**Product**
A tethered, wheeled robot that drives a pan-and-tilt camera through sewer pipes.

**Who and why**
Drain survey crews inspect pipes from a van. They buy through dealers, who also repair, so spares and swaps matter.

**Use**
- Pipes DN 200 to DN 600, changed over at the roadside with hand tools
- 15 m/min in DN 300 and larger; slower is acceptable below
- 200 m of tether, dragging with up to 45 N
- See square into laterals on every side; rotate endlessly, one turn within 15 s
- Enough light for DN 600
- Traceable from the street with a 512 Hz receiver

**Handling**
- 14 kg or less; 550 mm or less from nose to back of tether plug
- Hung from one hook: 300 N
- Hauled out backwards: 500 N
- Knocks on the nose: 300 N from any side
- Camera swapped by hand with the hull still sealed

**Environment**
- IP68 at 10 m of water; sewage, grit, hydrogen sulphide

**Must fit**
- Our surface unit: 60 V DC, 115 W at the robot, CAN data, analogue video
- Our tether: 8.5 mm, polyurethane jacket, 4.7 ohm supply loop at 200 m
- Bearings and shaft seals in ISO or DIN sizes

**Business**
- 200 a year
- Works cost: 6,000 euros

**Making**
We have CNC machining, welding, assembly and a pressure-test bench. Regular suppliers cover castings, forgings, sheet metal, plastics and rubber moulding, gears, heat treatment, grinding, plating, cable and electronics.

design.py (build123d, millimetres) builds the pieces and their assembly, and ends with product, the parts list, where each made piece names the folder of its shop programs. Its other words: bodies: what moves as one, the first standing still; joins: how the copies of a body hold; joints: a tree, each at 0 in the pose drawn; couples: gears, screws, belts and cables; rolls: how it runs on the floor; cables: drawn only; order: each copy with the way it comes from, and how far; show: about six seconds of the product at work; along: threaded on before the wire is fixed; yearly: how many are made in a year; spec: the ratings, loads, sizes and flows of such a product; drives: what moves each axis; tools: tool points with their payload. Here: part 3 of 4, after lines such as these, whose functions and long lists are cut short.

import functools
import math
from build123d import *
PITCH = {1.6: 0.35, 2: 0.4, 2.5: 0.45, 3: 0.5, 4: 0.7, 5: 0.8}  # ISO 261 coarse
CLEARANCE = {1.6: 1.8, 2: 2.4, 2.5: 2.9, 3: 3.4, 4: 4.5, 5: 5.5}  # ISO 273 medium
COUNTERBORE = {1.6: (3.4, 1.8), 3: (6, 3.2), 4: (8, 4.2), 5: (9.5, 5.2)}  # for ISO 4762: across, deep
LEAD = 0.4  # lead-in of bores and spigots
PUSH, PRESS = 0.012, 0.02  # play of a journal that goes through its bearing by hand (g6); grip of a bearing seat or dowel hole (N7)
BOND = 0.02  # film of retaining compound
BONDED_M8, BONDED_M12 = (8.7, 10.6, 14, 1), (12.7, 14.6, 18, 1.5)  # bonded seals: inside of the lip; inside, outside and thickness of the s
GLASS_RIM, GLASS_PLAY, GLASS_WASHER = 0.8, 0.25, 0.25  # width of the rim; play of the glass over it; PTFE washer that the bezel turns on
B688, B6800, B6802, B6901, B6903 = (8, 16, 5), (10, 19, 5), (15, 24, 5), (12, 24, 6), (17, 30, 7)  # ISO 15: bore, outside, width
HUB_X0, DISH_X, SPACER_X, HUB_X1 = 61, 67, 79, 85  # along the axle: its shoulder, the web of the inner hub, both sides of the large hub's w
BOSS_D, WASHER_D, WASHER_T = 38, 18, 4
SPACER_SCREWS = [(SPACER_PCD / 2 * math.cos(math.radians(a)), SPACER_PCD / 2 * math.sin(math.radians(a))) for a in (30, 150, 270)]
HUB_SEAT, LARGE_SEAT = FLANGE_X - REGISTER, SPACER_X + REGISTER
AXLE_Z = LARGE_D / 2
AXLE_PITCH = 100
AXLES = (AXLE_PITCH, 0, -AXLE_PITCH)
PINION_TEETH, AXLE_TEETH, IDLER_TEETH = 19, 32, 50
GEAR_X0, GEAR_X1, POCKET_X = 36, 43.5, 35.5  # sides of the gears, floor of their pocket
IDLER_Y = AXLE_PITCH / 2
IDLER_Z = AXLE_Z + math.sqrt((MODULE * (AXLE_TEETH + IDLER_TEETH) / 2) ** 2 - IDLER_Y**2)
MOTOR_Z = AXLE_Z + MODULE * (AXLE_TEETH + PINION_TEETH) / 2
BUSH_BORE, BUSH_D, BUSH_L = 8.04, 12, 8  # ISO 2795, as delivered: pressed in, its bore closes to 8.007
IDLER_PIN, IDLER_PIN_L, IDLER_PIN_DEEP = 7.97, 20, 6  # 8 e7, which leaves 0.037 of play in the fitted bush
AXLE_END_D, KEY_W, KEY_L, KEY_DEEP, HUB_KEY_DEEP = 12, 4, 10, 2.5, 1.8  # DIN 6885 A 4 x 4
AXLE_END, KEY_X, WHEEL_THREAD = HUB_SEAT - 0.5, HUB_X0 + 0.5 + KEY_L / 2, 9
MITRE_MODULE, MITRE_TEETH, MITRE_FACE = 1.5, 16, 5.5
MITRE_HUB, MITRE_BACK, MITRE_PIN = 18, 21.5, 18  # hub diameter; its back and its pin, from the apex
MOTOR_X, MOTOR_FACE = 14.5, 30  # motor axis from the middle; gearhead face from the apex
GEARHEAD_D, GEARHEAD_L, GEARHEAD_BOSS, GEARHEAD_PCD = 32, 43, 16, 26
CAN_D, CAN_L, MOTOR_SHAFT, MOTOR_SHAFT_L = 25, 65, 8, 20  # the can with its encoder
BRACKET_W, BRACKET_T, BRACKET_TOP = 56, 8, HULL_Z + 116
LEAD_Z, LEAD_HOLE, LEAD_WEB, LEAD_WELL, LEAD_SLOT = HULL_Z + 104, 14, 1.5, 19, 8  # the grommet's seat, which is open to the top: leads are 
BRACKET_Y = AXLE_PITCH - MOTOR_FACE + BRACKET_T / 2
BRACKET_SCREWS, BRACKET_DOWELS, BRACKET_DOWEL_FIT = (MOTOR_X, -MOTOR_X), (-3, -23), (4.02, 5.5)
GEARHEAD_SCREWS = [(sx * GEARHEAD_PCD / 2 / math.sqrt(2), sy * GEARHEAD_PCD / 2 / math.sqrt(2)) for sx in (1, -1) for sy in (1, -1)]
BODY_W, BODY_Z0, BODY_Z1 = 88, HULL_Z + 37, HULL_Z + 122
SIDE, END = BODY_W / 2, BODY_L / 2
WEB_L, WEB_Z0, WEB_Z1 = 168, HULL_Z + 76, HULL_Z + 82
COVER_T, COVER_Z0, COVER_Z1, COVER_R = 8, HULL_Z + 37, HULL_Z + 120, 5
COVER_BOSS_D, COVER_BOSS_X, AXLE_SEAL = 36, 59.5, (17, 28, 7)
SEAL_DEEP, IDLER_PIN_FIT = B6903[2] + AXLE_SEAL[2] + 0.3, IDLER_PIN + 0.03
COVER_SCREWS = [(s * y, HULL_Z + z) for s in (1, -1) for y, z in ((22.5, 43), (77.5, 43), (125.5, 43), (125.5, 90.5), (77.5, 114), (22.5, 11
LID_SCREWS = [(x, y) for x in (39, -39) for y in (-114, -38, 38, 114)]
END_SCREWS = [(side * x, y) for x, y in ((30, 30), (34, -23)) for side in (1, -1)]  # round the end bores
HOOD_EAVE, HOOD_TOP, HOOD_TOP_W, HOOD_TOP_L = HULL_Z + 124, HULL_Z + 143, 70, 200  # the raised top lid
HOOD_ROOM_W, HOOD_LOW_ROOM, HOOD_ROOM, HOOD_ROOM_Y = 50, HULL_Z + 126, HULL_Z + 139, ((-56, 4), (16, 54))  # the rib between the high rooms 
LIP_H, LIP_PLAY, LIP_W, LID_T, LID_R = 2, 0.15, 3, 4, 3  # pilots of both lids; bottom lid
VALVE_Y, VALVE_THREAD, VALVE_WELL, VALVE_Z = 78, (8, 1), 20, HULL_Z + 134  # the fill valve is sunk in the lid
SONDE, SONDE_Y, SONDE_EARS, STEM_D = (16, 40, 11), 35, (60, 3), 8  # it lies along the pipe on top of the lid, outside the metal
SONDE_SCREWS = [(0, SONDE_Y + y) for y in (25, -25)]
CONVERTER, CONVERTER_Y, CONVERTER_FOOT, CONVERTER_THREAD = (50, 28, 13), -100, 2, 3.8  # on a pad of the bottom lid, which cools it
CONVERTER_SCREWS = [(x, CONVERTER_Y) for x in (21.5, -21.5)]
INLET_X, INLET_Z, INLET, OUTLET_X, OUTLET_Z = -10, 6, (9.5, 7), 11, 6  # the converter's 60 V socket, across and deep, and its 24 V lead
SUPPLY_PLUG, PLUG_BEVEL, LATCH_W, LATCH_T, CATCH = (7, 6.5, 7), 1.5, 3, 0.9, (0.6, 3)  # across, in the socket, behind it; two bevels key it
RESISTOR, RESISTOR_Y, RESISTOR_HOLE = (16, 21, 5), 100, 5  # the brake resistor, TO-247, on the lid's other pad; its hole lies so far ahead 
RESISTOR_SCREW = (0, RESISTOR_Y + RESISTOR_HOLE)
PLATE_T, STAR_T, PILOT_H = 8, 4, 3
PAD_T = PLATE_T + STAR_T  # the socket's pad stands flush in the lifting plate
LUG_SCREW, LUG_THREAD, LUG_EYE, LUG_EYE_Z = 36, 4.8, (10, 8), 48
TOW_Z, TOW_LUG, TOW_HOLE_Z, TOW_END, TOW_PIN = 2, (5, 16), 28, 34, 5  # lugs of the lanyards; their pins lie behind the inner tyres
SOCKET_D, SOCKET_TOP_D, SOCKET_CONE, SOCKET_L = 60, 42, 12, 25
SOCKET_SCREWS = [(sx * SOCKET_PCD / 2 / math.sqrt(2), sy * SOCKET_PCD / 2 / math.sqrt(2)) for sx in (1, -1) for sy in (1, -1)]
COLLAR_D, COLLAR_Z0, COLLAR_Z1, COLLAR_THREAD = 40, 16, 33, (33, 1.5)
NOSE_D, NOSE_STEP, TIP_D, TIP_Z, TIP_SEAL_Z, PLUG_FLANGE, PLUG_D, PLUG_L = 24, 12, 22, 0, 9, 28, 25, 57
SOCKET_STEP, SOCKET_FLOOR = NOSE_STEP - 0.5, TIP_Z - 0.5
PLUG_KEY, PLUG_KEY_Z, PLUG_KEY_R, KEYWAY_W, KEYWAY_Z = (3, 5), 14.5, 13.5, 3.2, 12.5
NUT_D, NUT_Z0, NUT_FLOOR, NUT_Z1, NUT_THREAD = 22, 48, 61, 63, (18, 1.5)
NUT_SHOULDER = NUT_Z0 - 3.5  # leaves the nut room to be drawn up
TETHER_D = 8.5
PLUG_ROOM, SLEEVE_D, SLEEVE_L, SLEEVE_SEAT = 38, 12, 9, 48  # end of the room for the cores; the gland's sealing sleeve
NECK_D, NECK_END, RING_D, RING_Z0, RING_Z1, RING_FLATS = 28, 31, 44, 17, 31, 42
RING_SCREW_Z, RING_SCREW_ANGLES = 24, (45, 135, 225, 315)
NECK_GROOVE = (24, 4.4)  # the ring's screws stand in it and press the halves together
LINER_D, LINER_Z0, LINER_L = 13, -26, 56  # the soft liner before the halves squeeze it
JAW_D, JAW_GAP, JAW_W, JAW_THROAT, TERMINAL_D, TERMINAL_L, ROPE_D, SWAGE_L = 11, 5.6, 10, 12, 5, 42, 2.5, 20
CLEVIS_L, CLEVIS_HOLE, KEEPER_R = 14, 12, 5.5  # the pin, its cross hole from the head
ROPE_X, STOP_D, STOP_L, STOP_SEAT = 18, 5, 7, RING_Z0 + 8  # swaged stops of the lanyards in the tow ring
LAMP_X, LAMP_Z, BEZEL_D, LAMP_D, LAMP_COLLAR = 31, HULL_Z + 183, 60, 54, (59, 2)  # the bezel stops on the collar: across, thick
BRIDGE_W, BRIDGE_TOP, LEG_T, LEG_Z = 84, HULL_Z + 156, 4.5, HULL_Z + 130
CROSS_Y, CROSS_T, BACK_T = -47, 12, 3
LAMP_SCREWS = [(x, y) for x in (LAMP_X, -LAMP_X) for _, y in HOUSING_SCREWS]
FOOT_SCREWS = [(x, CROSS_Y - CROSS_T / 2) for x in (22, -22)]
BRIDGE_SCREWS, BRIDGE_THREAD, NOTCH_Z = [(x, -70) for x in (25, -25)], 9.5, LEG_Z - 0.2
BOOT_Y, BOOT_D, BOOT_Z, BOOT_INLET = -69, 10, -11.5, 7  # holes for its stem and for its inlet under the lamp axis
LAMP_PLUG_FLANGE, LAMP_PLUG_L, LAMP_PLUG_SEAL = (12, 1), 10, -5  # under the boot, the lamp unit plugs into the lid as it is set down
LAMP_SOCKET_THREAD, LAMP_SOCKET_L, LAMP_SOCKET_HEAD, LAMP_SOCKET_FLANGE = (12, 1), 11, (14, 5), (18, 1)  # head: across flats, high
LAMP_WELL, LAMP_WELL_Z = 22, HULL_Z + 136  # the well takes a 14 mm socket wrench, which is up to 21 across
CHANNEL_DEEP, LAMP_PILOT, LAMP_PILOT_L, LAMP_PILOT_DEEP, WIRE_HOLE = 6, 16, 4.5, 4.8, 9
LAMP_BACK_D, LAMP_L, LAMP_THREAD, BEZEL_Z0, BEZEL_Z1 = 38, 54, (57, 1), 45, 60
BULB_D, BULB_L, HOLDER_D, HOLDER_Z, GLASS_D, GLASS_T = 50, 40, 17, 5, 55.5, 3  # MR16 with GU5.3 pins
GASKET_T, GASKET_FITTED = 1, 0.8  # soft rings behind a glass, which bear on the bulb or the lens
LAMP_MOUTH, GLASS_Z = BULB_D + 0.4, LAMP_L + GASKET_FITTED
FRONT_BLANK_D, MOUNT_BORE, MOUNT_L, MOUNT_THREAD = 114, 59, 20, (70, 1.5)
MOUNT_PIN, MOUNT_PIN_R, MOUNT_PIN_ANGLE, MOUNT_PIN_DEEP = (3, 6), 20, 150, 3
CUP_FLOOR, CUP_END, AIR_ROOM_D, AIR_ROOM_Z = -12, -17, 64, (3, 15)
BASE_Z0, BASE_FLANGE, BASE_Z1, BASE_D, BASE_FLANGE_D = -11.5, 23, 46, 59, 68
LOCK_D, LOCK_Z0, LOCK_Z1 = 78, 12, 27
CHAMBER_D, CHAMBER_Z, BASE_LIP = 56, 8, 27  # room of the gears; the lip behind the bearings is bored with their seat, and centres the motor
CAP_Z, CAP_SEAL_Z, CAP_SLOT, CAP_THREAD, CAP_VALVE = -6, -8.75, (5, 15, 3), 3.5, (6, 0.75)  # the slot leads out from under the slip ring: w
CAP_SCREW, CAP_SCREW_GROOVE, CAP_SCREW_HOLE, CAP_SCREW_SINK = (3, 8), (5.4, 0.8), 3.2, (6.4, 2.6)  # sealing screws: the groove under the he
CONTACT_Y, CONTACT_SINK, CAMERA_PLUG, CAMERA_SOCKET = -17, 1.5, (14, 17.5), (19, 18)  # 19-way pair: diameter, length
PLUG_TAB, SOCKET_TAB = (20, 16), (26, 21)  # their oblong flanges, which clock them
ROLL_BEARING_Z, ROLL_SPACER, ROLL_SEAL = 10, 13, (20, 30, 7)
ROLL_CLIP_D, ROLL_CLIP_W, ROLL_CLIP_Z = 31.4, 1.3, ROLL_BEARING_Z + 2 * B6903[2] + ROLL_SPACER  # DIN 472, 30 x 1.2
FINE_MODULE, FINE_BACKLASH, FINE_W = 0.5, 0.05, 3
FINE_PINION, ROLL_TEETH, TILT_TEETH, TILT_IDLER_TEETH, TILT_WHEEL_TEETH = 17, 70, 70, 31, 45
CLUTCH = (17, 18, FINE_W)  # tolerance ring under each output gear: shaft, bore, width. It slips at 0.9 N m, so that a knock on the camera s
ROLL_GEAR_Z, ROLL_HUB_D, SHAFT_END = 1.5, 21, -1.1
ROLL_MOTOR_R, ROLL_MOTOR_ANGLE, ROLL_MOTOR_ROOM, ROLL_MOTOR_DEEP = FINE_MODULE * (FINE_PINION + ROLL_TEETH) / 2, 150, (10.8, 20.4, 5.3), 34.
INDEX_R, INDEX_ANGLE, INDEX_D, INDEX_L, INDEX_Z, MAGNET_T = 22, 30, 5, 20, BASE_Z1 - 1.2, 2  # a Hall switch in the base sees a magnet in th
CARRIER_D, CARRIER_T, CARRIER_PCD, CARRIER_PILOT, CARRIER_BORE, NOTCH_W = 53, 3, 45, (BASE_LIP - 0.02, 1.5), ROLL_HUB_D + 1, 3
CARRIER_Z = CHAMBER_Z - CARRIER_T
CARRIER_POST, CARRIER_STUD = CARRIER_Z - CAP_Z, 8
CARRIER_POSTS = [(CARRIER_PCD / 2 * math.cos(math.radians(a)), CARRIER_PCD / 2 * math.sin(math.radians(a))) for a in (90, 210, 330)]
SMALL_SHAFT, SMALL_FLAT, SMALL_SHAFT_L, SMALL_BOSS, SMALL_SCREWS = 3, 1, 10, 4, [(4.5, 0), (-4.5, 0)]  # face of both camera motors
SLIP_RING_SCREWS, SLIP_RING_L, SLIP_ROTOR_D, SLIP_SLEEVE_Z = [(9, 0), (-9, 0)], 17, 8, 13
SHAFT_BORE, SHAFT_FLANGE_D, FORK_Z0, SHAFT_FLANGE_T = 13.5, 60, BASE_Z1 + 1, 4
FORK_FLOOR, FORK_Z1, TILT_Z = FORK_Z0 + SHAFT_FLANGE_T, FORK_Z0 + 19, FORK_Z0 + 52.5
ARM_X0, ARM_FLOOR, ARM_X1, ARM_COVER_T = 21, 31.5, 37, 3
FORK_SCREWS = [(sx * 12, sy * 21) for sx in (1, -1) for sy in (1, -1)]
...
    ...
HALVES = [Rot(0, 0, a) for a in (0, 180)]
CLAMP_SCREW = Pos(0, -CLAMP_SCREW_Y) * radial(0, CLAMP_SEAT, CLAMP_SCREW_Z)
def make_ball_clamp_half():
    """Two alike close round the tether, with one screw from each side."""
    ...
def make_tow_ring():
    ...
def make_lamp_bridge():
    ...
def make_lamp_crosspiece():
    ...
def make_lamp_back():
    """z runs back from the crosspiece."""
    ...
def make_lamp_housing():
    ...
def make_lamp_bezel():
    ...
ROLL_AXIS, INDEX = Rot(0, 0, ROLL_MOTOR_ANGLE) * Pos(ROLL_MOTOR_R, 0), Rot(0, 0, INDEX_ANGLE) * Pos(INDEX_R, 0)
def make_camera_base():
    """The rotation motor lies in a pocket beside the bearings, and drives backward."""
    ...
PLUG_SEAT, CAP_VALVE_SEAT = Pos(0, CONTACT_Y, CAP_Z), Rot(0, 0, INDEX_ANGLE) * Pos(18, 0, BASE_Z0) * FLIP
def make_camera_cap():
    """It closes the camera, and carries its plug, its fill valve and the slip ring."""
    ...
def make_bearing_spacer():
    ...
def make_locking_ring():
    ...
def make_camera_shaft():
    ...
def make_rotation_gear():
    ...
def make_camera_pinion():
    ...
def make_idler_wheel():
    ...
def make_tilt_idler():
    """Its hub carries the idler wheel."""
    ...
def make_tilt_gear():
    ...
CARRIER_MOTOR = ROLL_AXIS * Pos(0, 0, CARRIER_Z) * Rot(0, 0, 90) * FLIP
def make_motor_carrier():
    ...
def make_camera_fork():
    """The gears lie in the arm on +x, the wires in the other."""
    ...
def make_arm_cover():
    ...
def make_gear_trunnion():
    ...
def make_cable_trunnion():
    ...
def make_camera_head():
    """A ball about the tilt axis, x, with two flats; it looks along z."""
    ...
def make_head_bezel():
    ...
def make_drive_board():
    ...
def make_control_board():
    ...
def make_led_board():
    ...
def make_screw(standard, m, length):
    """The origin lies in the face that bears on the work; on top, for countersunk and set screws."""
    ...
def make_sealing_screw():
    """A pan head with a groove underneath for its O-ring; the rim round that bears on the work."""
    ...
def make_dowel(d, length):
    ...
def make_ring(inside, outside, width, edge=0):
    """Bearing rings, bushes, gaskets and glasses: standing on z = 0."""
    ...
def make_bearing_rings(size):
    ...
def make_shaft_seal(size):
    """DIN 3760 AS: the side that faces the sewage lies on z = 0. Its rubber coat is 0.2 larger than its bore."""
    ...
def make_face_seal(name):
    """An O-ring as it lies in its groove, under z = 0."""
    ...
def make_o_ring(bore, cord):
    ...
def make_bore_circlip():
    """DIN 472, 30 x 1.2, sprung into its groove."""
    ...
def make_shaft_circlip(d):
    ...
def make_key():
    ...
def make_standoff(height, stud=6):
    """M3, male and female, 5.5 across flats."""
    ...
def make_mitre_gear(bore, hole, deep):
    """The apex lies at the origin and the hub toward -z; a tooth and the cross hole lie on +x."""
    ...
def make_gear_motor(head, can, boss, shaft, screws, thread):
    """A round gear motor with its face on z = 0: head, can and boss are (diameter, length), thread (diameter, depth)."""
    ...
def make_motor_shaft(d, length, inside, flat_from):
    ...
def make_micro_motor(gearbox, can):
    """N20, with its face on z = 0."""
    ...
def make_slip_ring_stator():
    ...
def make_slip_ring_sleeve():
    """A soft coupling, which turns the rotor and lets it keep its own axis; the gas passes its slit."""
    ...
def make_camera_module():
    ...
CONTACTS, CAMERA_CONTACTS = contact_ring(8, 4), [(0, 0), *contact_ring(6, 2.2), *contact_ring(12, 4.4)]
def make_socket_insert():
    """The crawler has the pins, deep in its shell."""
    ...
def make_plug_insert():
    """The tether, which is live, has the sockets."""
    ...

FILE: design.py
def make_camera_plug():
    """Its flange lies under z = 0; the shell shrouds the pins."""
    d, length = CAMERA_PLUG
    with BuildPart() as plug:
        revolve(half_section((0, 0), (d - 2 * BOND, 0), (d - 2 * BOND, -length, 0.5), (d - 2, -length), (d - 2, 7.5 - length), (0, 7.5 - length)), Axis.Z)
        extrude(oblong(*PLUG_TAB), -CONTACT_SINK)
        with Locations(*at(Location(), CAMERA_CONTACTS, 7.5 - length)):
            Cylinder(0.35, 5, align=DOWN)
    return plug.part


def make_camera_socket():
    """Its mouth lies on z = 0, flush with the floor of the cup. The contacts float, and follow the plug."""
    (d, length), shell, wall = CAMERA_SOCKET, CAMERA_PLUG[0], CUP_FLOOR - CUP_END
    with BuildPart() as socket:
        revolve(half_section((0, -length), (d - 2 * BOND, -length), (d - 2 * BOND, 0), (shell + 0.3, 0, 0.8), (shell + 0.3, -12), (shell - 2.4, -12), (shell - 2.4, -4.5, 0.4), (0, -4.5)), Axis.Z)
        extrude(Pos(0, 0, -wall) * oblong(*SOCKET_TAB).face().cut(disc(d - 1).face()), CONTACT_SINK, dir=(0, 0, 1))
        with Locations(*at(Location(), CAMERA_CONTACTS, -4.5)):
            drilled(0.76, 6)
    return socket.part


def make_flush_valve():
    with BuildPart() as valve:
        revolve(half_section((0, 0), (CAP_VALVE[0], 0, 0.4), (CAP_VALVE[0], -8, 0.4), (0, -8)), Axis.Z)
        with BuildSketch():
            RegularPolygon(1.5, 6, major_radius=False)
        extrude(amount=-2.5, mode=Mode.SUBTRACT)
    return valve.part


def make_rope_terminal():
    """A swaged fork: its pin lies along z, and the rope leaves along +x."""
    with BuildPart() as terminal:
        with BuildSketch():
            Circle(JAW_D / 2)
            Polygon((0, -JAW_D / 2), (JAW_THROAT + 4, -3), (JAW_THROAT + 4, 3), (0, JAW_D / 2), align=None)
            Circle(TOW_PIN / 2 + 0.1, mode=Mode.SUBTRACT)
        extrude(amount=JAW_W / 2, both=True)
        Box(2 * JAW_THROAT, 2 * JAW_D, JAW_GAP, mode=Mode.SUBTRACT)
        with Locations(Location((TERMINAL_L, 0, 0), (0, 90, 0))):
            Cylinder(TERMINAL_D / 2, TERMINAL_L - JAW_THROAT - 2, align=DOWN)
            drilled(ROPE_D, SWAGE_L)
    return terminal.part


def make_clevis_pin():
    """ISO 2341 B: its head stands on z = 0."""
    with BuildPart() as pin:
        revolve(half_section((0, -CLEVIS_L), (TOW_PIN - 0.04, -CLEVIS_L, 0.6), (TOW_PIN - 0.04, 0), (8, 0), (8, 2, 0.5), (0, 2)), Axis.Z)
        with Locations(radial(0, TOW_PIN, -CLEVIS_HOLE)):
            drilled(1.6, 2 * TOW_PIN)
    return pin.part


def make_split_ring():
    with BuildPart() as ring:
        Torus(KEEPER_R, 0.4)
    return ring.part


def make_lanyard(eye, stop):
    """A taut wire rope from the sleeve of its fork, at the origin, to the end of its stop."""
    far = eye.inverse() * stop
    start, mouth = Vector(TERMINAL_L - SWAGE_L, 0, 0), Vector(TERMINAL_L + 1, 0, 0)
    entry, end = (far * Pos(0, 0, RING_Z1 + 1 - STOP_SEAT + STOP_L)).position, far.position
    leaving, arriving = Vector(20, 0, 0), (end - entry).normalized() * 20
    with BuildPart() as rope:
        with BuildLine():
            Line(start, mouth)
            Bezier(mouth, mouth + leaving, entry - arriving, entry)
            Line(entry, end)
        with BuildSketch(Plane(start, z_dir=leaving)):
            Circle(ROPE_D / 2)
        sweep()
    return rope.part


def make_bulb():
    with BuildPart() as bulb:
        revolve(half_section((0, 0), (12, 0), (16, 14), (30, 21), (42, 30), (BULB_D - 3, BULB_L - 2), (BULB_D, BULB_L - 2), (BULB_D, BULB_L), (BULB_D - 6, BULB_L),
                             (39, 31), (28, 23), (12, 16), (5, 16), (5, 28, -2), (0, 28)), Axis.Z)
        with GridLocations(5.3, 0, 2, 1):
            Cylinder(0.75, 6, align=DOWN)
    return bulb.part


def make_bulb_holder():
    with BuildPart() as holder:
        Cylinder(HOLDER_D / 2, LAMP_L - BULB_L - HOLDER_Z, align=DOWN)
        with GridLocations(5.3, 0, 2, 1):
            drilled(1.55, 7)
    return holder.part


def make_lead_boot():
    """It stands on the lamp bridge at z = 0, with its ribbed stem in the bridge; its inlet, along +y, snaps behind the lamp back. The cores are potted in it."""
    high, reach = LAMP_Z + BOOT_Z - BRIDGE_TOP, CROSS_Y - CROSS_T - BOOT_Y
    with BuildPart() as boot:
        revolve(half_section((0, -6.5), (BOOT_D - 0.6, -6.5), (BOOT_D + 0.6, -5), (BOOT_D + 0.6, -2), (BOOT_D, -1), (BOOT_D, 0), (BOOT_D + 2, 0), (8.2, high + 4.8, -2), (0, high + 4.8)), Axis.Z)
        with Locations(Location((0, 0, high), (-90, 0, 0))):
            Cylinder(BOOT_INLET / 2 + 0.25, reach, align=UP)
            with Locations((0, 0, reach)):
                Cone(BOOT_INLET / 2 + 0.75, BOOT_INLET / 2 - 0.3, 2.5, align=UP)  # barb
            Cylinder(2.25, reach + 2.5, align=UP, mode=Mode.SUBTRACT)
        with Locations((0, 0, high + 2.25)):
            drilled(5, high + 9)
    return boot.part


def make_lamp_plug():
    """Two poles, one inside the other, so that it needs no key. The underside of the lamp bridge lies on z = 0."""
    flange, thick = LAMP_PLUG_FLANGE
    with BuildPart() as plug:
        revolve(half_section((0, -LAMP_PLUG_L), (STEM_D - 0.1, -LAMP_PLUG_L, 0.8), *ring_groove(STEM_D, LAMP_PLUG_SEAL, 1.5, 0.1), (STEM_D - 0.1, 0), (flange, 0), (flange, thick),
                             (BOOT_D - 2 * BOND, thick), (BOOT_D - 2 * BOND, 6, 0.3), (0, 6)), Axis.Z)
    return plug.part


def make_lamp_socket():
    """Its flange stands on z = 0. It is tight without its plug."""
    (flats, high), (flange, thick) = LAMP_SOCKET_HEAD, LAMP_SOCKET_FLANGE
    with BuildPart() as socket:
        with BuildSketch():
            RegularPolygon(flats / 2, 6, major_radius=False)
        extrude(amount=high)
        Cylinder(flange / 2, thick, align=UP)
        Cylinder(LAMP_SOCKET_THREAD[0] / 2, LAMP_SOCKET_L, align=DOWN)
        with Locations((0, 0, high)):
            seat(STEM_D, LAMP_PLUG_L)
    return socket.part


def make_grommet():
    """The web that it sits in lies under z = 0."""
    bore, outside, flange = LEAD_HOLE - 4, LEAD_HOLE + 4, 2
    with BuildPart() as grommet:
        with Locations((0, 0, flange / 2), (0, 0, -LEAD_WEB - flange / 2)):
            Cylinder(outside / 2, flange)
        fillet(grommet.edges(), 0.4 * flange)
        Cylinder(LEAD_HOLE / 2, LEAD_WEB, align=DOWN)
        with Locations((0, 0, flange)):
            drilled(bore, LEAD_WEB + 2 * flange)
        fillet(grommet.edges().filter_by(GeomType.CIRCLE).filter_by(lambda edge: abs(edge.radius - bore / 2) < 0.01), 0.2 * flange)
    return grommet.part

def make_fill_valve():
    with BuildPart() as valve:
        with BuildSketch():
            RegularPolygon(6.5, 6, major_radius=False)
        extrude(amount=3.5)
        Cylinder(VALVE_THREAD[0] / 2, 9, align=DOWN)
        Cylinder(4.5, 8, align=UP)  # cap
        fillet(valve.edges().group_by(Axis.Z)[-1], 1.5)
    return valve.part


def make_seal_lip(size):
    """The rubber of a bonded seal, before it is squeezed to its steel ring."""
    bore, ring, _, t = size
    low, high = -0.15 * t, 1.15 * t
    with BuildPart() as lip:
        revolve(half_section((bore, 0.3 * t), (bore + 0.5, low), (bore + 0.9, low), (ring, 0), (ring, t), (bore + 0.9, high), (bore + 0.5, high), (bore, 0.7 * t)), Axis.Z)
    return lip.part


def make_clutch_ring():
    return make_ring(CLUTCH[0] - PUSH - PRESS, CLUTCH[1] + PRESS, CLUTCH[2])


def make_sonde():
    """Its coil lies along y; the lead leaves by a sealed stem."""
    (wide, long, high), (over, ear), stem = SONDE, SONDE_EARS, HOOD_TOP - HOOD_ROOM + 1
    with BuildPart() as sonde:
        extrude(rounded(wide, long, 5), high)
        fillet(sonde.edges().group_by(Axis.Z)[-1], 4)
        extrude(rounded(10, over, 4.5), ear)
        revolve(half_section((0, -stem), (STEM_D - 0.1, -stem, LEAD), *ring_groove(STEM_D, -2.2, 1.5, 0.1), (STEM_D - 0.1, 0), (0, 0)), Axis.Z)
        with Locations(*at(Pos(0, -SONDE_Y), SONDE_SCREWS, ear)):
            drilled(CLEARANCE[3], ear)
    return sonde.part


def keyed_square(across):
    with BuildSketch() as outline:
        Rectangle(across, across)
        chamfer(outline.vertices().group_by(Axis.Y)[0], PLUG_BEVEL)
    return outline.sketch


INLET_MOUTH = Plane((INLET_X, CONVERTER[1] / 2 + INLET[1], INLET_Z), (-1, 0, 0), (0, 1, 0)).location  # z points out of it, and y up


def make_converter():
    """Its 60 V socket faces forward, with the catch on top."""
    (long, wide, high), (shroud, deep), (rise, back) = CONVERTER, INLET, CATCH
    with BuildPart() as converter:
        extrude(rounded(long, wide, 2), CONVERTER_FOOT)
        extrude(rounded(long - 14, wide, 1), high)
        with Locations(*at(Pos(0, -CONVERTER_Y), CONVERTER_SCREWS, CONVERTER_FOOT)):
            drilled(CLEARANCE[3], CONVERTER_FOOT)
        with Locations(INLET_MOUTH):
            Box(shroud, shroud, deep, align=DOWN)
        pocket(keyed_square(SUPPLY_PLUG[0] + 0.1), INLET_MOUTH, deep)
        with BuildSketch(Plane(INLET_MOUTH * across(shroud / 2, 0))):
            Polygon((0, -back), (rise, -back), (rise, 0.5 - back), (0, -0.5), align=None)
        extrude(amount=LATCH_W / 2, both=True)
    return converter.part


def make_supply_plug():
    """Its shoulder lies on z = 0, on the mouth of the socket; the latch hooks behind the catch."""
    (side, nose, grip), (rise, back), top = SUPPLY_PLUG, CATCH, INLET[0] / 2
    hook, arm, tip = top + 0.05, top + rise + 0.1, -back - 2
    with BuildPart() as plug:
        extrude(keyed_square(side), -nose)
        Box(side + 1, side + 1, grip, align=UP)
        with BuildSketch(Plane(across(0, 0))):
            Polygon((0, grip), (0, grip - 2), (arm, grip - 2), (arm, -back - 0.05), (hook, -back - 0.05), (hook, -back - 0.6), (arm, tip), (arm + LATCH_T, tip), (arm + LATCH_T, grip), align=None)
        extrude(amount=LATCH_W / 2, both=True)
        with Locations((0, 0, grip)), GridLocations(3, 3, 2, 2):
            drilled(2.2, grip)
    return plug.part


def make_brake_resistor():
    """Its insulated back lies on z = 0; its sleeved lead leaves toward -y."""
    wide, long, high = RESISTOR
    with BuildPart() as resistor:
        extrude(rounded(wide, long, 1), high)
        with Locations((0, RESISTOR_HOLE, high)):
            drilled(CLEARANCE[3], high)
    return resistor.part


# ================================================================ places
# The gear train is timed from the cross shaft, whose pin stands upright.
RISE = math.degrees(math.atan2(IDLER_Z - AXLE_Z, IDLER_Y))
AXLE_TURNS, IDLER_TURNS = [meshed(90, PINION_TEETH, 270, AXLE_TEETH)], []
for _ in range(2):
    IDLER_TURNS.append(meshed(AXLE_TURNS[-1], AXLE_TEETH, 180 - RISE, IDLER_TEETH))
    AXLE_TURNS.append(meshed(IDLER_TURNS[-1], IDLER_TEETH, 180 + RISE, AXLE_TEETH))
AXLE_PLACES = both([across(y, AXLE_Z, turn=turn) for y, turn in zip(AXLES, AXLE_TURNS)])
END_AXLES, MIDDLE_AXLES = [AXLE_PLACES[k] for k in (0, 2, 3, 5)], [AXLE_PLACES[k] for k in (1, 4)]
IDLER_PLACES = both([across(y, IDLER_Z, turn=turn) for y, turn in zip((IDLER_Y, -IDLER_Y), IDLER_TURNS)])
CROSS_PLACES = both([across(AXLE_PITCH, MOTOR_Z, turn=90)])
CROSS_BEARINGS = [p * Pos(0, 0, z) for p in CROSS_PLACES for z in (POCKET_X - B6800[2], -POCKET_X)]
MOTOR_PLACES = both([Plane((MOTOR_X, AXLE_PITCH - MOTOR_FACE, MOTOR_Z), (-1, 0, 0), (0, 1, 0)).location])
ROTOR_PLACES = [p * Rot(0, 0, 90 + 180 / MITRE_TEETH) for p in MOTOR_PLACES]
COVER_PLACES = both([across(0, 0, SIDE)])
BOARD_PLACES = [Pos(0, y, WEB_Z0 - POST_H) * Rot(0, 180, 0) for y in (DRIVE_Y, CONTROL_Y)]
LAMP_PLACES = at(LAMPS, [(LAMP_X, 0), (-LAMP_X, 0)])
LAMP_BACK = LAMPS * Pos(0, 0, -CROSS_T) * Rot(0, 180, 0)
TOW_PLACES = [REAR * hole * Pos(0, 0, -TOW_LUG[0] / 2) * Rot(0, 0, droop) for hole, droop in zip(TOW_HOLES, (5, -4))]
RING_PLACES = [BALL * radial(a, NECK_GROOVE[0] / 2, RING_SCREW_Z) for a in RING_SCREW_ANGLES]
STOP_PLACES = [BALL * Pos(x, 0, STOP_SEAT - STOP_L) for x in (-ROPE_X, ROPE_X)]
ARM_FACES = [FRONT * p for p in both([across(0, 0, ARM_X1)])]
TRUNNIONS = [FRONT * p for p in both([across(0, TILT_Z, turn=270)])]
TILT_IDLER_TURN = meshed(270, TILT_TEETH, 270, TILT_IDLER_TEETH)
TILT_MOTOR = FRONT * across(0, TILT_MOTOR_Z, FORK_ROOM[0] / 2)
TILT_ROTOR = TILT_MOTOR * Rot(0, 0, meshed(TILT_IDLER_TURN, TILT_WHEEL_TEETH, 270, FINE_PINION))
ROLL_MOTOR = FRONT * CARRIER_MOTOR * Pos(0, 0, -CARRIER_T)
ROLL_ROTOR = FRONT * Pos(ROLL_AXIS.position) * Pos(0, 0, CHAMBER_Z) * Rot(0, 0, meshed(0, ROLL_TEETH, ROLL_MOTOR_ANGLE, FINE_PINION)) * FLIP
CAP = FRONT * Pos(0, 0, CAP_Z)
SOCKET_PLACE = FRONT * Pos(0, CONTACT_Y, CUP_FLOOR)
LAMP_SOCKET = Pos(0, BOOT_Y, LAMP_WELL_Z + BONDED_M12[3])
CONVERTER_PLACE, RESISTOR_PLACE = [Pos(0, y, BODY_Z0 + LIP_H) for y in (CONVERTER_Y, RESISTOR_Y)]
SUPPLY_PLACE = CONVERTER_PLACE * INLET_MOUTH

SCREWS = {
    "Cover screw": ("ISO4762", 4, 10), "Lid screw": ("ISO4762", 4, 10), "Bottom screw": ("ISO10642", 3, 10), "Rear screw": ("ISO7380", 5, 20),
    "Front screw": ("ISO10642", 5, 16), "Lug screw": ("ISO7380", 3, 8), "Socket screw": ("ISO4762", 3, 20), "Sonde screw": ("ISO7380", 3, 8), "Converter screw": ("ISO7380", 3, 5),
    "Ring screw": ("ISO4762", 4, 10), "Clamp screw": ("ISO4762", 5, 16), "Spacer screw": ("ISO4762", 5, 20),
    "Motor screw": ("ISO4762", 3, 10), "Bracket screw": ("ISO4762", 3, 12), "Mitre set screw": ("ISO4026", 4, 5), "Wheel screw": ("ISO10642", 5, 12),
    "Board screw": ("ISO7380", 3, 5), "Lamp screw": ("ISO10642", 3, 20), "Foot screw": ("ISO4762", 4, 16), "Bridge screw": ("ISO4762", 5, 16),
    "Resistor screw": ("ISO7380", 3, 8), "Rotation motor screw": ("ISO4762", 1.6, 3), "Slip ring screw": ("ISO7045", 2, 5),
    "Fork screw": ("ISO4762", 3, 16), "Tilt motor screw": ("ISO4762", 1.6, 3), "Arm screw": ("ISO10642", 2.5, 8), "Trunnion set screw": ("ISO4026", 3, 12),
    "LED screw": ("ISO7045", 2, 8),
}
DOWELS = {"Bracket dowel": (4, 10), "Mitre pin": (3, MITRE_HUB), "Mount pin": MOUNT_PIN, "Plug key": PLUG_KEY, "Tilt idler pin": (3, 12), "Stop pin": (STOP_PIN, 6)}
O_RINGS = {"Plug O-ring": (19.5, 1.5), "Lamp O-ring": (13.5, 1.5), "Stem O-ring": (5.5, 1.5), "Cap O-ring": (53.5, 1.5), "Trunnion O-ring": (10.5, 1.5),
           "Window O-ring": (RECESS_D + 2 * GLASS_RIM, 1.5)}
GLASS_O_RING = (LAMP_MOUTH + 2 * GLASS_RIM, 1.5)


def copies(shape, places, z=0):
    return [place * Pos(0, 0, z) * shape for place in places]


def screws(name, places, z=0):
    return copies(make_screw(*SCREWS[name]), places, z)


def dowels(name, places, z=0):
    return copies(make_dowel(*DOWELS[name]), places, z)


if __name__ == "__main__":
    rings = {size: make_bearing_rings(size) for size in (B688, B6800, B6802, B6901, B6903)}
    top, bottom = Pos(0, 0, BODY_Z1), Pos(0, 0, BODY_Z0) * FLIP
    cover_grip = COVER_T - COUNTERBORE[4][1]
    roll_bearings = [FRONT * Pos(0, 0, ROLL_BEARING_Z + k * (B6903[2] + ROLL_SPACER)) for k in range(2)]
    carrier_posts = [FRONT * Pos(x, y, CARRIER_Z) * FLIP for x, y in CARRIER_POSTS]
    cap_seats = [post * Pos(0, 0, CARRIER_Z - BASE_Z0 - CAP_SCREW_SINK[1]) for post in carrier_posts]
    web_posts = [Pos(x, y, WEB_Z0) * FLIP for x, y in WEB_POSTS]
    assembly = Compound(children=[
        Location() * make_body(),  # Body-1
        *copies(make_side_cover(), COVER_PLACES),  # Side cover
        *copies(make_face_seal("side"), COVER_PLACES),  # Side O-ring
        *screws("Cover screw", [p for c in COVER_PLACES for p in at(c, COVER_SCREWS)], cover_grip),  # Cover screw
        Location() * make_top_lid(),  # Top lid-1
        top * make_face_seal("top"),  # Top O-ring-1
        *screws("Lid screw", at(top, LID_SCREWS), cover_grip),  # Lid screw
        Pos(0, VALVE_Y, VALVE_Z) * make_ring(*BONDED_M8[1:]),  # Valve seal ring-1
        Pos(0, VALVE_Y, VALVE_Z) * make_seal_lip(BONDED_M8),  # Valve seal lip-1
        Pos(0, VALVE_Y, VALVE_Z + BONDED_M8[3]) * make_fill_valve(),  # Fill valve-1
        Pos(0, 0, BODY_Z0) * make_bottom_lid(),  # Bottom lid-1
        bottom * make_face_seal("bottom"),  # Bottom O-ring-1
        *screws("Bottom screw", at(bottom, LID_SCREWS), LID_T),  # Bottom screw
        CONVERTER_PLACE * make_converter(),  # Converter-1
        *screws("Converter screw", at(Location(), CONVERTER_SCREWS), BODY_Z0 + LIP_H + CONVERTER_FOOT),  # Converter screw
        SUPPLY_PLACE * make_supply_plug(),  # Supply plug-1
        RESISTOR_PLACE * make_brake_resistor(),  # Brake resistor-1
        *screws("Resistor screw", at(Location(), [RESISTOR_SCREW]), BODY_Z0 + LIP_H + RESISTOR[2]),  # Resistor screw
        Pos(0, SONDE_Y, HOOD_TOP) * make_sonde(),  # Sonde-1
        *screws("Sonde screw", at(Location(), SONDE_SCREWS), HOOD_TOP + SONDE_EARS[1]),  # Sonde screw
        *copies(make_o_ring(*O_RINGS["Stem O-ring"]), [Pos(0, SONDE_Y, -2.2), Pos(0, BOOT_Y, LAMP_PLUG_SEAL)], HOOD_TOP),  # Stem O-ring
        LAMP_SOCKET * make_lamp_socket(),  # Lamp socket-1
        Pos(0, BOOT_Y, LAMP_WELL_Z) * make_ring(*BONDED_M12[1:]),  # Lamp socket seal ring-1
        Pos(0, BOOT_Y, LAMP_WELL_Z) * make_seal_lip(BONDED_M12),  # Lamp socket seal-1
        *copies(make_face_seal("end"), [REAR, FRONT]),  # End O-ring
        REAR * make_rear_plate(),  # Rear plate-1
        REAR * Pos(0, 0, PLATE_T) * make_lifting_plate(),  # Lifting plate-1
        *screws("Rear screw", at(REAR, END_SCREWS), PAD_T),  # Rear screw
        *screws("Lug screw", at(REAR, [(0, LUG_SCREW)]), PAD_T),  # Lug screw
        FRONT * make_front_plate(),  # Front plate-1
        *screws("Front screw", at(FRONT, END_SCREWS), PLATE_T),  # Front screw
        *dowels("Mount pin", [FRONT * MOUNT_PIN_AXIS], CUP_FLOOR - MOUNT_PIN_DEEP),  # Mount pin
        SOCKET_PLACE * make_camera_socket(),  # Camera socket-1

        *copies(make_motor_bracket(), [p * Pos(MOTOR_X, WEB_Z1 - MOTOR_Z) for p in MOTOR_PLACES]),  # Motor bracket
        *dowels("Bracket dowel", both([Pos(x, BRACKET_Y, WEB_Z1 - 5.5) for x in BRACKET_DOWELS])),  # Bracket dowel
        *screws("Bracket screw", both([Pos(x, BRACKET_Y, WEB_Z0) * FLIP for x in BRACKET_SCREWS])),  # Bracket screw
        *copies(make_gear_motor((GEARHEAD_D, GEARHEAD_L), (CAN_D, CAN_L), (GEARHEAD_BOSS, 2), MOTOR_SHAFT, GEARHEAD_SCREWS, (3, 6.5)), MOTOR_PLACES),  # Drive motor
        *copies(make_motor_shaft(MOTOR_SHAFT, MOTOR_SHAFT_L, 6.4, BRACKET_T), ROTOR_PLACES),  # Drive motor shaft
        *copies(rings[B688][0], MOTOR_PLACES, BRACKET_T - B688[2]),  # Motor bearing inner
        *copies(rings[B688][1], MOTOR_PLACES, BRACKET_T - B688[2]),  # Motor bearing outer
        *screws("Motor screw", [p for m in MOTOR_PLACES for p in at(m, GEARHEAD_SCREWS)], BRACKET_T - COUNTERBORE[3][1]),  # Motor screw
        *copies(make_grommet(), [p * Pos(2 * MOTOR_X, LEAD_Z - MOTOR_Z) for p in MOTOR_PLACES], LEAD_WEB),  # Lead grommet
        *copies(make_mitre_gear(MOTOR_SHAFT + 2 * BOND, 4, MITRE_HUB / 2), ROTOR_PLACES, MOTOR_FACE),  # Motor mitre gear
        *screws("Mitre set screw", [p * radial(0, MOTOR_SHAFT / 2 - 0.5, MOTOR_FACE - MITRE_PIN) for p in ROTOR_PLACES], 5),  # Mitre set screw
        *copies(make_cross_shaft(), CROSS_PLACES),  # Cross shaft
        *copies(make_mitre_gear(B6800[0], 3, MITRE_HUB), CROSS_PLACES, MOTOR_X),  # Shaft mitre gear
        *dowels("Mitre pin", [p * radial(0, -MITRE_HUB / 2, MOTOR_X - MITRE_PIN) for p in CROSS_PLACES]),  # Mitre pin
        *copies(make_shaft_circlip(B6800[0]), CROSS_PLACES, -POCKET_X - 1.05),  # Shaft circlip
        *copies(rings[B6800][0], CROSS_BEARINGS),  # Cross bearing inner
        *copies(rings[B6800][1], CROSS_BEARINGS),  # Cross bearing outer
        *copies(make_idler(), IDLER_PLACES),  # Idler
        *copies(make_ring(BUSH_BORE, BUSH_D + 2 * PRESS, BUSH_L, 0.4), IDLER_PLACES, GEAR_X0 - 0.25),  # Idler bush
        *copies(make_idler_pin(), IDLER_PLACES, POCKET_X - IDLER_PIN_DEEP),  # Idler pin
        *copies(make_axle(), AXLE_PLACES),  # Axle
        *copies(rings[B6901][0], AXLE_PLACES, POCKET_X - B6901[2]),  # Body bearing inner
        *copies(rings[B6901][1], AXLE_PLACES, POCKET_X - B6901[2]),  # Body bearing outer
        *copies(rings[B6903][0], AXLE_PLACES, SIDE),  # Cover bearing inner
        *copies(rings[B6903][1], AXLE_PLACES, SIDE),  # Cover bearing outer
        *copies(make_shaft_seal(AXLE_SEAL), [p * Pos(0, 0, SIDE + SEAL_DEEP) * FLIP for p in AXLE_PLACES]),  # Axle seal

        *copies(make_key(), [p * radial(0, AXLE_END_D / 2 - KEY_DEEP, KEY_X) for p in AXLE_PLACES]),  # Wheel key
        *copies(make_inner_hub(), END_AXLES),  # Inner hub
        *copies(make_inner_tyre(), END_AXLES),  # Inner tyre
        *copies(make_wheel_spacer(), END_AXLES),  # Wheel spacer
        *copies(make_large_hub(), END_AXLES),  # Large hub
        *copies(make_large_tyre(), END_AXLES),  # Large tyre
        *copies(make_middle_hub(), MIDDLE_AXLES),  # Middle hub
        *copies(make_middle_tyre(), MIDDLE_AXLES),  # Middle tyre
        *copies(make_wheel_washer(), AXLE_PLACES),  # Wheel washer
        *screws("Wheel screw", AXLE_PLACES, HUB_SEAT + WASHER_T),  # Wheel screw
        *screws("Spacer screw", [p for axle in END_AXLES for p in at(axle, SPACER_SCREWS)], HUB_X1),  # Spacer screw

        BOARD_PLACES[0] * make_drive_board(),  # Drive board-1
        BOARD_PLACES[1] * make_control_board(),  # Control board-1
        *copies(make_standoff(POST_H), web_posts),  # Board post
        *screws("Board screw", web_posts, POST_H + BOARD_T),  # Board screw

        PLUG * make_socket_shell(),  # Socket shell-1
        PLUG * make_face_seal("socket"),  # Socket O-ring-1
        PLUG * Pos(0, 0, SOCKET_FLOOR) * make_socket_insert(),  # Socket insert-1
        *screws("Socket screw", at(REAR * FLIP, SOCKET_SCREWS), PILOT_H),  # Socket screw
        PLUG * make_plug_shell(),  # Plug shell-1
        *dowels("Plug key", [PLUG * KEY_HOLE], -KEY_HOLE_DEEP),  # Plug key
        PLUG * Pos(0, 0, TIP_SEAL_Z) * make_o_ring(*O_RINGS["Plug O-ring"]),  # Plug O-ring-1
        PLUG * Pos(0, 0, TIP_Z) * make_plug_insert(),  # Plug insert-1
        PLUG * make_plug_collar(),  # Plug collar-1
        PLUG * Pos(0, 0, SLEEVE_SEAT) * make_ring(TETHER_D, SLEEVE_D, SLEEVE_L),  # Gland seal-1
        PLUG * make_gland_follower(),  # Gland follower-1
        PLUG * make_gland_nut(),  # Gland nut-1

        *copies(make_ball_clamp_half(), [BALL * half for half in HALVES]),  # Ball clamp half
        BALL * Pos(0, 0, LINER_Z0) * make_ring(TETHER_D, LINER_D, LINER_L),  # Clamp liner-1
        *screws("Clamp screw", [BALL * half * CLAMP_SCREW for half in HALVES]),  # Clamp screw
        BALL * make_tow_ring(),  # Tow ring-1
        *screws("Ring screw", RING_PLACES, SCREWS["Ring screw"][2]),  # Ring screw
        *copies(make_ring(ROPE_D, STOP_D, STOP_L, 0.3), STOP_PLACES),  # Lanyard stop
        TOW_PLACES[0] * make_lanyard(TOW_PLACES[0], STOP_PLACES[0]),  # Right lanyard-1
        TOW_PLACES[1] * make_lanyard(TOW_PLACES[1], STOP_PLACES[1]),  # Left lanyard-1
        *copies(make_rope_terminal(), TOW_PLACES),  # Lanyard fork
        *copies(make_clevis_pin(), TOW_PLACES, JAW_W / 2),  # Tow pin
        *copies(make_split_ring(), [p * Pos(0, side * (KEEPER_R - 0.3)) for p, side in zip(TOW_PLACES, (1, -1))], JAW_W / 2 - CLEVIS_HOLE),  # Tow pin ring

        Location() * make_lamp_bridge(),  # Lamp bridge-1
        *screws("Bridge screw", at(Location(), BRIDGE_SCREWS), BRIDGE_TOP - COUNTERBORE[5][1]),  # Bridge screw
        LAMPS * make_lamp_crosspiece(),  # Lamp crosspiece-1
        *screws("Foot screw", [Pos(x, y, HOOD_TOP + COUNTERBORE[4][1]) * FLIP for x, y in FOOT_SCREWS]),  # Foot screw
        LAMP_BACK * make_lamp_back(),  # Lamp back-1
        LAMP_BACK * make_face_seal("lamp"),  # Lamp back O-ring-1
        *screws("Lamp screw", at(LAMP_BACK, LAMP_SCREWS), BACK_T),  # Lamp screw
        Pos(0, BOOT_Y, BRIDGE_TOP) * make_lead_boot(),  # Lead boot-1
        Pos(0, BOOT_Y, HOOD_TOP) * make_lamp_plug(),  # Lamp plug-1
        *copies(make_lamp_housing(), LAMP_PLACES),  # Lamp housing
        *copies(make_o_ring(*O_RINGS["Lamp O-ring"]), LAMP_PLACES, -LAMP_PILOT_L / 2),  # Lamp O-ring
        *copies(make_bulb_holder(), LAMP_PLACES, LAMP_L - BULB_L),  # Bulb holder
        *copies(make_bulb(), LAMP_PLACES, LAMP_L - BULB_L),  # Bulb
        *copies(make_ring(BULB_D - 3, BULB_D, GASKET_T), LAMP_PLACES, LAMP_L - 0.1),  # Bulb cushion
        *copies(make_o_ring(*GLASS_O_RING), LAMP_PLACES, (gland_floor(GLASS_Z) + GLASS_Z) / 2),  # Glass O-ring
        *copies(make_ring(0, GLASS_D, GLASS_T, 0.3), LAMP_PLACES, GLASS_Z),  # Lamp glass
        *copies(make_ring(BULB_D - 3, GLASS_D, GLASS_WASHER), LAMP_PLACES, GLASS_Z + GLASS_T),  # Glass washer
        *copies(make_lamp_bezel(), LAMP_PLACES),  # Lamp bezel

        FRONT * make_camera_base(),  # Camera base-1
        FRONT * Pos(0, 0, MOUNT_L) * make_face_seal("mount"),  # Camera O-ring-1
        FRONT * make_locking_ring(),  # Locking ring-1
        *copies(rings[B6903][0], roll_bearings),  # Rotation bearing inner
        *copies(rings[B6903][1], roll_bearings),  # Rotation bearing outer
        FRONT * Pos(0, 0, ROLL_BEARING_Z + B6903[2]) * make_bearing_spacer(),  # Bearing spacer-1
        FRONT * Pos(0, 0, ROLL_CLIP_Z + 0.05) * make_bore_circlip(),  # Bore circlip-1
        FRONT * Pos(0, 0, BASE_Z1 - 0.5) * FLIP * make_shaft_seal(ROLL_SEAL),  # Rotation seal-1
        FRONT * make_camera_shaft(),  # Camera shaft-1
        FRONT * INDEX * Pos(0, 0, FORK_Z0) * make_ring(0, INDEX_D, MAGNET_T),  # Index magnet-1
        FRONT * INDEX * Pos(0, 0, INDEX_Z - INDEX_L) * make_ring(0, INDEX_D, INDEX_L),  # Index switch-1
        FRONT * make_rotation_gear(),  # Rotation gear-1
        *copies(make_clutch_ring(), [FRONT * Pos(0, 0, ROLL_GEAR_Z + 0.1), TRUNNIONS[0] * Pos(0, 0, TILT_GEAR_X)]),  # Clutch ring
        FRONT * Pos(0, 0, ROLL_GEAR_Z - 1.05) * make_shaft_circlip(B6903[0]),  # Camera circlip-1
        *copies(make_standoff(CARRIER_POST, CARRIER_STUD), carrier_posts),  # Carrier post
        FRONT * make_motor_carrier(),  # Motor carrier-1
        ROLL_MOTOR * make_micro_motor(12, 21),  # Rotation motor-1
        ROLL_ROTOR * make_motor_shaft(SMALL_SHAFT, SMALL_SHAFT_L, 3.9, 1),  # Rotation motor shaft-1
        *screws("Rotation motor screw", at(ROLL_MOTOR, SMALL_SCREWS), CARRIER_T - COUNTERBORE[1.6][1]),  # Rotation motor screw

        *copies(make_camera_pinion(), [ROLL_ROTOR * Pos(0, 0, CHAMBER_Z - ROLL_GEAR_Z - FINE_W), TILT_ROTOR * Pos(0, 0, WHEEL_X - FORK_ROOM[0] / 2)]),  # Camera pinion
        FRONT * make_camera_cap(),  # Camera cap-1
        FRONT * Pos(0, 0, CAP_SEAL_Z) * make_o_ring(*O_RINGS["Cap O-ring"]),  # Cap O-ring-1
        *copies(make_sealing_screw(), cap_seats),  # Cap screw
        *copies(make_o_ring(CAP_SCREW[0], 1), cap_seats, CAP_SCREW_GROOVE[1] / 2),  # Cap screw seal
        FRONT * PLUG_SEAT * make_camera_plug(),  # Camera plug-1
        FRONT * CAP_VALVE_SEAT * make_flush_valve(),  # Camera valve-1
        CAP * make_slip_ring_stator(),  # Slip ring stator-1
        CAP * Pos(0, 0, SLIP_RING_L - 7.9) * make_ring(0, SLIP_ROTOR_D, 19),  # Slip ring rotor-1
        FRONT * Pos(0, 0, SLIP_SLEEVE_Z) * make_slip_ring_sleeve(),  # Slip ring sleeve-1
        *screws("Slip ring screw", at(CAP, SLIP_RING_SCREWS), 2),  # Slip ring screw

        FRONT * make_camera_fork(),  # Camera fork-1
        FRONT * Pos(0, 0, FORK_FLOOR) * FLIP * make_face_seal("fork"),  # Fork O-ring-1
        *screws("Fork screw", at(FRONT, FORK_SCREWS), FORK_Z1 - FORK_SINK),  # Fork screw
        TILT_MOTOR * make_micro_motor(9, 23),  # Tilt motor-1
        TILT_ROTOR * make_motor_shaft(SMALL_SHAFT, SMALL_SHAFT_L, 3.9, 1),  # Tilt motor shaft-1
        *screws("Tilt motor screw", at(FRONT * across(0, 0), TILT_MOTOR_SCREWS), WHEEL_FLOOR - COUNTERBORE[1.6][1]),  # Tilt motor screw
        FRONT * across(0, TILT_IDLER_Z, TILT_GEAR_X, TILT_IDLER_TURN) * make_tilt_idler(),  # Tilt idler-1
        FRONT * across(0, TILT_IDLER_Z, WHEEL_X, TILT_IDLER_TURN) * make_idler_wheel(),  # Idler wheel-1
        *dowels("Tilt idler pin", [FRONT * across(0, TILT_IDLER_Z)], WHEEL_FLOOR - TILT_PIN_DEEP),  # Tilt idler pin
        *dowels("Stop pin", [TRUNNIONS[0] * Pos(-STOP_R, 0)], ARM_FLOOR - STOP_PIN_DEEP),  # Stop pin
        *copies(make_shaft_seal(TILT_SEAL), TRUNNIONS, TILT_SEAL_X),  # Tilt seal
        *copies(rings[B6802][0], TRUNNIONS, ARM_FLOOR - B6802[2]),  # Tilt bearing inner
        *copies(rings[B6802][1], TRUNNIONS, ARM_FLOOR - B6802[2]),  # Tilt bearing outer
        *copies(make_face_seal("arm"), ARM_FACES),  # Arm O-ring
        *copies(make_arm_cover(), ARM_FACES),  # Arm cover
        *screws("Arm screw", [p for face in ARM_FACES for p in at(face, ARM_SCREWS)], ARM_COVER_T),  # Arm screw

        TRUNNIONS[0] * make_gear_trunnion(),  # Gear trunnion-1
        TRUNNIONS[0] * Pos(0, 0, TILT_GEAR_X) * make_tilt_gear(),  # Tilt gear-1
        TRUNNIONS[1] * make_cable_trunnion(),  # Cable trunnion-1
        *copies(make_o_ring(*O_RINGS["Trunnion O-ring"]), TRUNNIONS, TRUNNION_SEAL),  # Trunnion O-ring
        *screws("Trunnion set screw", [p * radial(180, TRUNNION_FLAT, TRUNNION_SET) for p in TRUNNIONS], SCREWS["Trunnion set screw"][2]),  # Trunnion set screw
        HEAD * make_camera_head(),  # Camera head-1
        HEAD * Pos(0, 0, RECESS_Z) * make_camera_module(),  # Camera module-1
        HEAD * Pos(0, 0, RECESS_Z + MODULE_FLANGE) * make_led_board(),  # LED board-1
        *screws("LED screw", at(HEAD, LED_SCREWS), RECESS_Z + MODULE_FLANGE + LED_BOARD[2]),  # LED screw
        HEAD * Pos(0, 0, (gland_floor(WINDOW_Z) + WINDOW_Z) / 2) * make_o_ring(*O_RINGS["Window O-ring"]),  # Window O-ring-1
        HEAD * Pos(0, 0, LENS_Z - 0.1) * make_ring(*LENS_SEAL, GASKET_T),  # Lens seal-1
        HEAD * Pos(0, 0, WINDOW_Z) * make_ring(0, *WINDOW_GLASS, 0.2),  # Camera window-1
        HEAD * Pos(0, 0, WINDOW_Z + WINDOW_GLASS[1]) * make_ring(APERTURE, WINDOW_GLASS[0], GLASS_WASHER),  # Window washer-1
        HEAD * make_head_bezel(),  # Head bezel-1
    ])

# ================================================================ product
ALUMINIUM, STAINLESS, GEAR_STAINLESS, HARD_STAINLESS, BRASS = "aluminium 6061-T6", "stainless steel 316", "stainless steel 303", "stainless steel 420", "brass C360"
BRIGHT, STEEL, GREY, DARK, BLACK = "bright aluminium", "stainless steel", "#77797c anodised aluminium", "#3a3a3d anodised aluminium", "#2b2b2c anodised aluminium"
A4, HARD_SCREW = {"material": "stainless steel A4", "finish": STEEL}, {"material": "alloy steel 12.9", "finish": "blackened steel"}


def n(name, *numbers):
    """Names of copies: those numbered, or the first."""
    return [f"{name}-{k}" for k in numbers or (1,)]


def every(name, count):
    return n(name, *range(1, count + 1))


def point(place, x=0, y=0, z=0):
    return [round(v, 3) for v in (place * Pos(x, y, z)).position]


def way(place, x=0, y=0, z=1):
    return [round(b - a, 4) for a, b in zip(place.position, (place * Pos(x, y, z)).position)]


def thread(male, size, z0, z1, x=0, y=0):
    return {"male": male, "d": size[0], "pitch": size[1], "from": [x, y, z0], "to": [x, y, z1]}


def made(name, material, finish, **more):
    return {name: {"folder": name.lower().replace(" ", "_"), "material": material, "finish": finish, **more}}


def bought(name, sold_as, material, finish, grams, **more):
    return {name: {"bought": sold_as, "material": material, "finish": finish, "grams": grams, **more}}


def o_ring(name, bore, cord, compound="NBR 70", material="rubber NBR", finish="black rubber"):
    return {name: {"bought": f"O-ring {bore:g} x {cord:g} {compound}", "material": material, "finish": finish}}


def standoff(name, height, stud=6):
    threads = [thread(True, (3, 0.5), -0.75, -stud), thread(False, (3, 0.5), height, height - min(height - 1.5, 6))]
    return bought(name, f"male-female hexagon standoff M3 x {height:g} + {stud}, 5.5 across flats, brass", "brass", "brass", round(0.3 + 0.18 * height, 1), threads=threads)


DRIVE_MOTOR = "planetary gear motor 32 mm, 24 V, 20 W, 111:1, 60 rpm, 2.2 N m, encoder"
ROTATION_MOTOR = "micro metal gear motor N20, 12 V, 1000:1, 20 rpm, 0.13 N m, encoder"
TILT_GEAR_MOTOR = "micro metal gear motor N20, 12 V, 30 rpm, 0.06 N m, encoder"
BONDED_SEAL = "bonded seal M8, 8.7 x 14 x 1, nitrile, 400 bar"
SOCKET_BONDED_SEAL = "bonded seal M12, 12.7 x 18 x 1.5, nitrile, 400 bar"
SEALING_SCREW = "sealing screw M3 x 8, pan head, stainless A4, with a nitrile O-ring 3 x 1 under the head"
SLIP_RING = "capsule slip ring 12.5 mm, 12 circuits, 2 A"
LAID_RINGS = {"Side O-ring": ("side", 202), "Top O-ring": ("top", 190), "Bottom O-ring": ("bottom", 185), "End O-ring": ("end", 65.5), "Socket O-ring": ("socket", 48),
              "Lamp back O-ring": ("lamp", 55), "Fork O-ring": ("fork", 44), "Arm O-ring": ("arm", 55)}  # the seal, and the bore that it is sold by
BEARINGS = {"Motor bearing": 688, "Cross bearing": 6800, "Body bearing": 6901, "Cover bearing": 6903, "Rotation bearing": 6903, "Tilt bearing": 6802}

pieces = {
    **made("Body", ALUMINIUM, DARK), **made("Side cover", ALUMINIUM, BRIGHT), **made("Top lid", ALUMINIUM, GREY), **made("Bottom lid", ALUMINIUM, DARK),
    **made("Rear plate", ALUMINIUM, DARK), **made("Lifting plate", STAINLESS, STEEL),
    **made("Front plate", ALUMINIUM, BRIGHT, threads=[thread(True, MOUNT_THREAD, PLATE_T + 3, MOUNT_L)]),
    **made("Motor bracket", ALUMINIUM, BRIGHT), **made("Cross shaft", HARD_STAINLESS, STEEL), **made("Axle", HARD_STAINLESS, STEEL), **made("Idler", "alloy steel 42CrMo4", "blackened steel"),
    **made("Idler pin", HARD_STAINLESS, STEEL),
    **made("Large hub", ALUMINIUM, BRIGHT), **made("Inner hub", ALUMINIUM, BRIGHT), **made("Middle hub", ALUMINIUM, BRIGHT),
    **made("Large tyre", "rubber NR", "black rubber"), **made("Inner tyre", "rubber NR", "black rubber"), **made("Middle tyre", "rubber NR", "black rubber"),
    **made("Wheel spacer", STAINLESS, STEEL), **made("Wheel washer", STAINLESS, STEEL),
    **made("Socket shell", ALUMINIUM, BLACK, threads=[thread(True, COLLAR_THREAD, SOCKET_CONE + 3, SOCKET_L)]),
    **made("Plug shell", STAINLESS, STEEL, threads=[thread(True, NUT_THREAD, NUT_SHOULDER + 2 * NUT_THREAD[1], PLUG_L)]),
    **made("Plug collar", STAINLESS, STEEL, threads=[thread(False, COLLAR_THREAD, COLLAR_Z0, PLUG_FLANGE - 3)]),
    **made("Gland nut", BRASS, "nickel", threads=[thread(False, NUT_THREAD, NUT_Z0, NUT_FLOOR - 3)]), **made("Gland follower", "acetal (POM)", "white plastic"),
    **made("Ball clamp half", STAINLESS, "polished stainless steel"), **made("Tow ring", STAINLESS, STEEL),
    **made("Lamp bridge", ALUMINIUM, BRIGHT), **made("Lamp crosspiece", ALUMINIUM, BRIGHT), **made("Lamp back", STAINLESS, STEEL),
    **made("Lamp housing", ALUMINIUM, GREY, threads=[thread(True, LAMP_THREAD, BEZEL_Z0 + 2, gland_floor(GLASS_Z))]),
    **made("Lamp bezel", STAINLESS, STEEL, threads=[thread(False, LAMP_THREAD, BEZEL_Z0, gland_floor(GLASS_Z))]),
    **made("Camera base", ALUMINIUM, GREY), **made("Locking ring", STAINLESS, STEEL, threads=[thread(False, MOUNT_THREAD, LOCK_Z0, BASE_FLANGE - 3)]),
    **made("Camera cap", ALUMINIUM, GREY), **made("Bearing spacer", ALUMINIUM, BRIGHT),
    **made("Camera shaft", HARD_STAINLESS, STEEL), **made("Rotation gear", BRASS, "brass"), **made("Camera pinion", GEAR_STAINLESS, STEEL),
    **made("Idler wheel", BRASS, "brass"), **made("Tilt idler", BRASS, "brass"), **made("Tilt gear", GEAR_STAINLESS, STEEL),
    **made("Motor carrier", ALUMINIUM, BRIGHT), **made("Camera fork", ALUMINIUM, GREY), **made("Arm cover", STAINLESS, STEEL),
    **made("Gear trunnion", HARD_STAINLESS, STEEL), **made("Cable trunnion", HARD_STAINLESS, STEEL),
    **made("Camera head", ALUMINIUM, BLACK, threads=[thread(True, HEAD_THREAD, HEAD_SHOULDER + 2, gland_floor(WINDOW_Z))]),
    **made("Head bezel", STAINLESS, STEEL, threads=[thread(False, HEAD_THREAD, HEAD_SHOULDER, gland_floor(WINDOW_Z))]),
    **made("Drive board", "FR4", "green"), **made("Control board", "FR4", "green"), **made("LED board", "FR4", "white"),
    # Every screw, and the head's bezel, is set with removable threadlocker.
    **{name: {"bought": f"{standard} M{m}x{length}", **(HARD_SCREW if name in ("Bracket screw", "Mitre set screw") else A4)} for name, (standard, m, length) in SCREWS.items()},
    **{name: {"bought": f"ISO2338 {d}x{length}", **(A4 if name in ("Mount pin", "Plug key") else {})} for name, (d, length) in DOWELS.items()},
    **{f"{name} {ring}": {"bought": f"BEARING {number}"} for name, number in BEARINGS.items() for ring in ("inner", "outer")},
    **{name: entry for ring, size in O_RINGS.items() for name, entry in o_ring(ring, *size).items()},
    **{name: entry for ring, (seal, bore) in LAID_RINGS.items() for name, entry in o_ring(ring, bore, FACE_SEALS[seal][1]).items()},
    **o_ring("Camera O-ring", 60, 1.5, "NBR 50"),  # soft, so that a hand on the locking ring draws the flange home
    **o_ring("Glass O-ring", *GLASS_O_RING, "silicone 60", "silicone", "#b5452a rubber"),
    **bought("Cap screw", SEALING_SCREW, A4["material"], STEEL, 0.75, threads=[thread(True, (CAP_SCREW[0], PITCH[CAP_SCREW[0]]), 0, -CAP_SCREW[1])]),
    **bought("Cap screw seal", SEALING_SCREW, "rubber NBR", "black rubber", 0.01),
    **bought("Drive motor", DRIVE_MOTOR, "steel", "#2e3033 paint", 330, threads=[thread(False, (3, 0.5), 0, -6.5, *p) for p in GEARHEAD_SCREWS]),
    **bought("Drive motor shaft", DRIVE_MOTOR, "steel C45", "steel", 10),
    **bought("Rotation motor", ROTATION_MOTOR, "steel", "zinc steel", 12, threads=[thread(False, (1.6, 0.35), 0, -2, *p) for p in SMALL_SCREWS]),
    **bought("Rotation motor shaft", ROTATION_MOTOR, "steel", "steel", 1),
    **bought("Tilt motor", TILT_GEAR_MOTOR, "steel", "zinc steel", 11, threads=[thread(False, (1.6, 0.35), 0, -2, *p) for p in SMALL_SCREWS]),
    **bought("Tilt motor shaft", TILT_GEAR_MOTOR, "steel", "steel", 1),
    **bought("Motor mitre gear", "mitre gear module 1.5, 16 teeth, bore 8, hardened, with set screw hole", "hardened steel", "steel", 23,
             threads=[{"male": False, "d": 4, "pitch": PITCH[4], "from": [MITRE_HUB / 2, 0, -MITRE_PIN], "to": [MOTOR_SHAFT / 2, 0, -MITRE_PIN]}]),
    **bought("Shaft mitre gear", "mitre gear module 1.5, 16 teeth, bore 10, hardened, with pin hole", "hardened steel", "steel", 20),
    **bought("Shaft circlip", "shaft circlip DIN 471 10 x 1, groove 9.6 x 1.1", "spring steel", "blackened spring steel", 0.4),
    **bought("Camera circlip", "shaft circlip DIN 471 17 x 1, groove 16.2 x 1.1", "spring steel", "blackened spring steel", 0.8),
    **bought("Clutch ring", "tolerance ring 17 x 18 x 3, slips at 0.9 N m", "stainless spring steel 301", STEEL, 0.3),
    **bought("Bore circlip", "bore circlip DIN 472 30 x 1.2, groove 31.4 x 1.3", "spring steel", "blackened spring steel", 2),
    **bought("Idler bush", "sintered bronze bush 8 x 12 x 8", "sintered bronze SINT-A50, oil-soaked", "bronze, brass-coloured", 3.3),
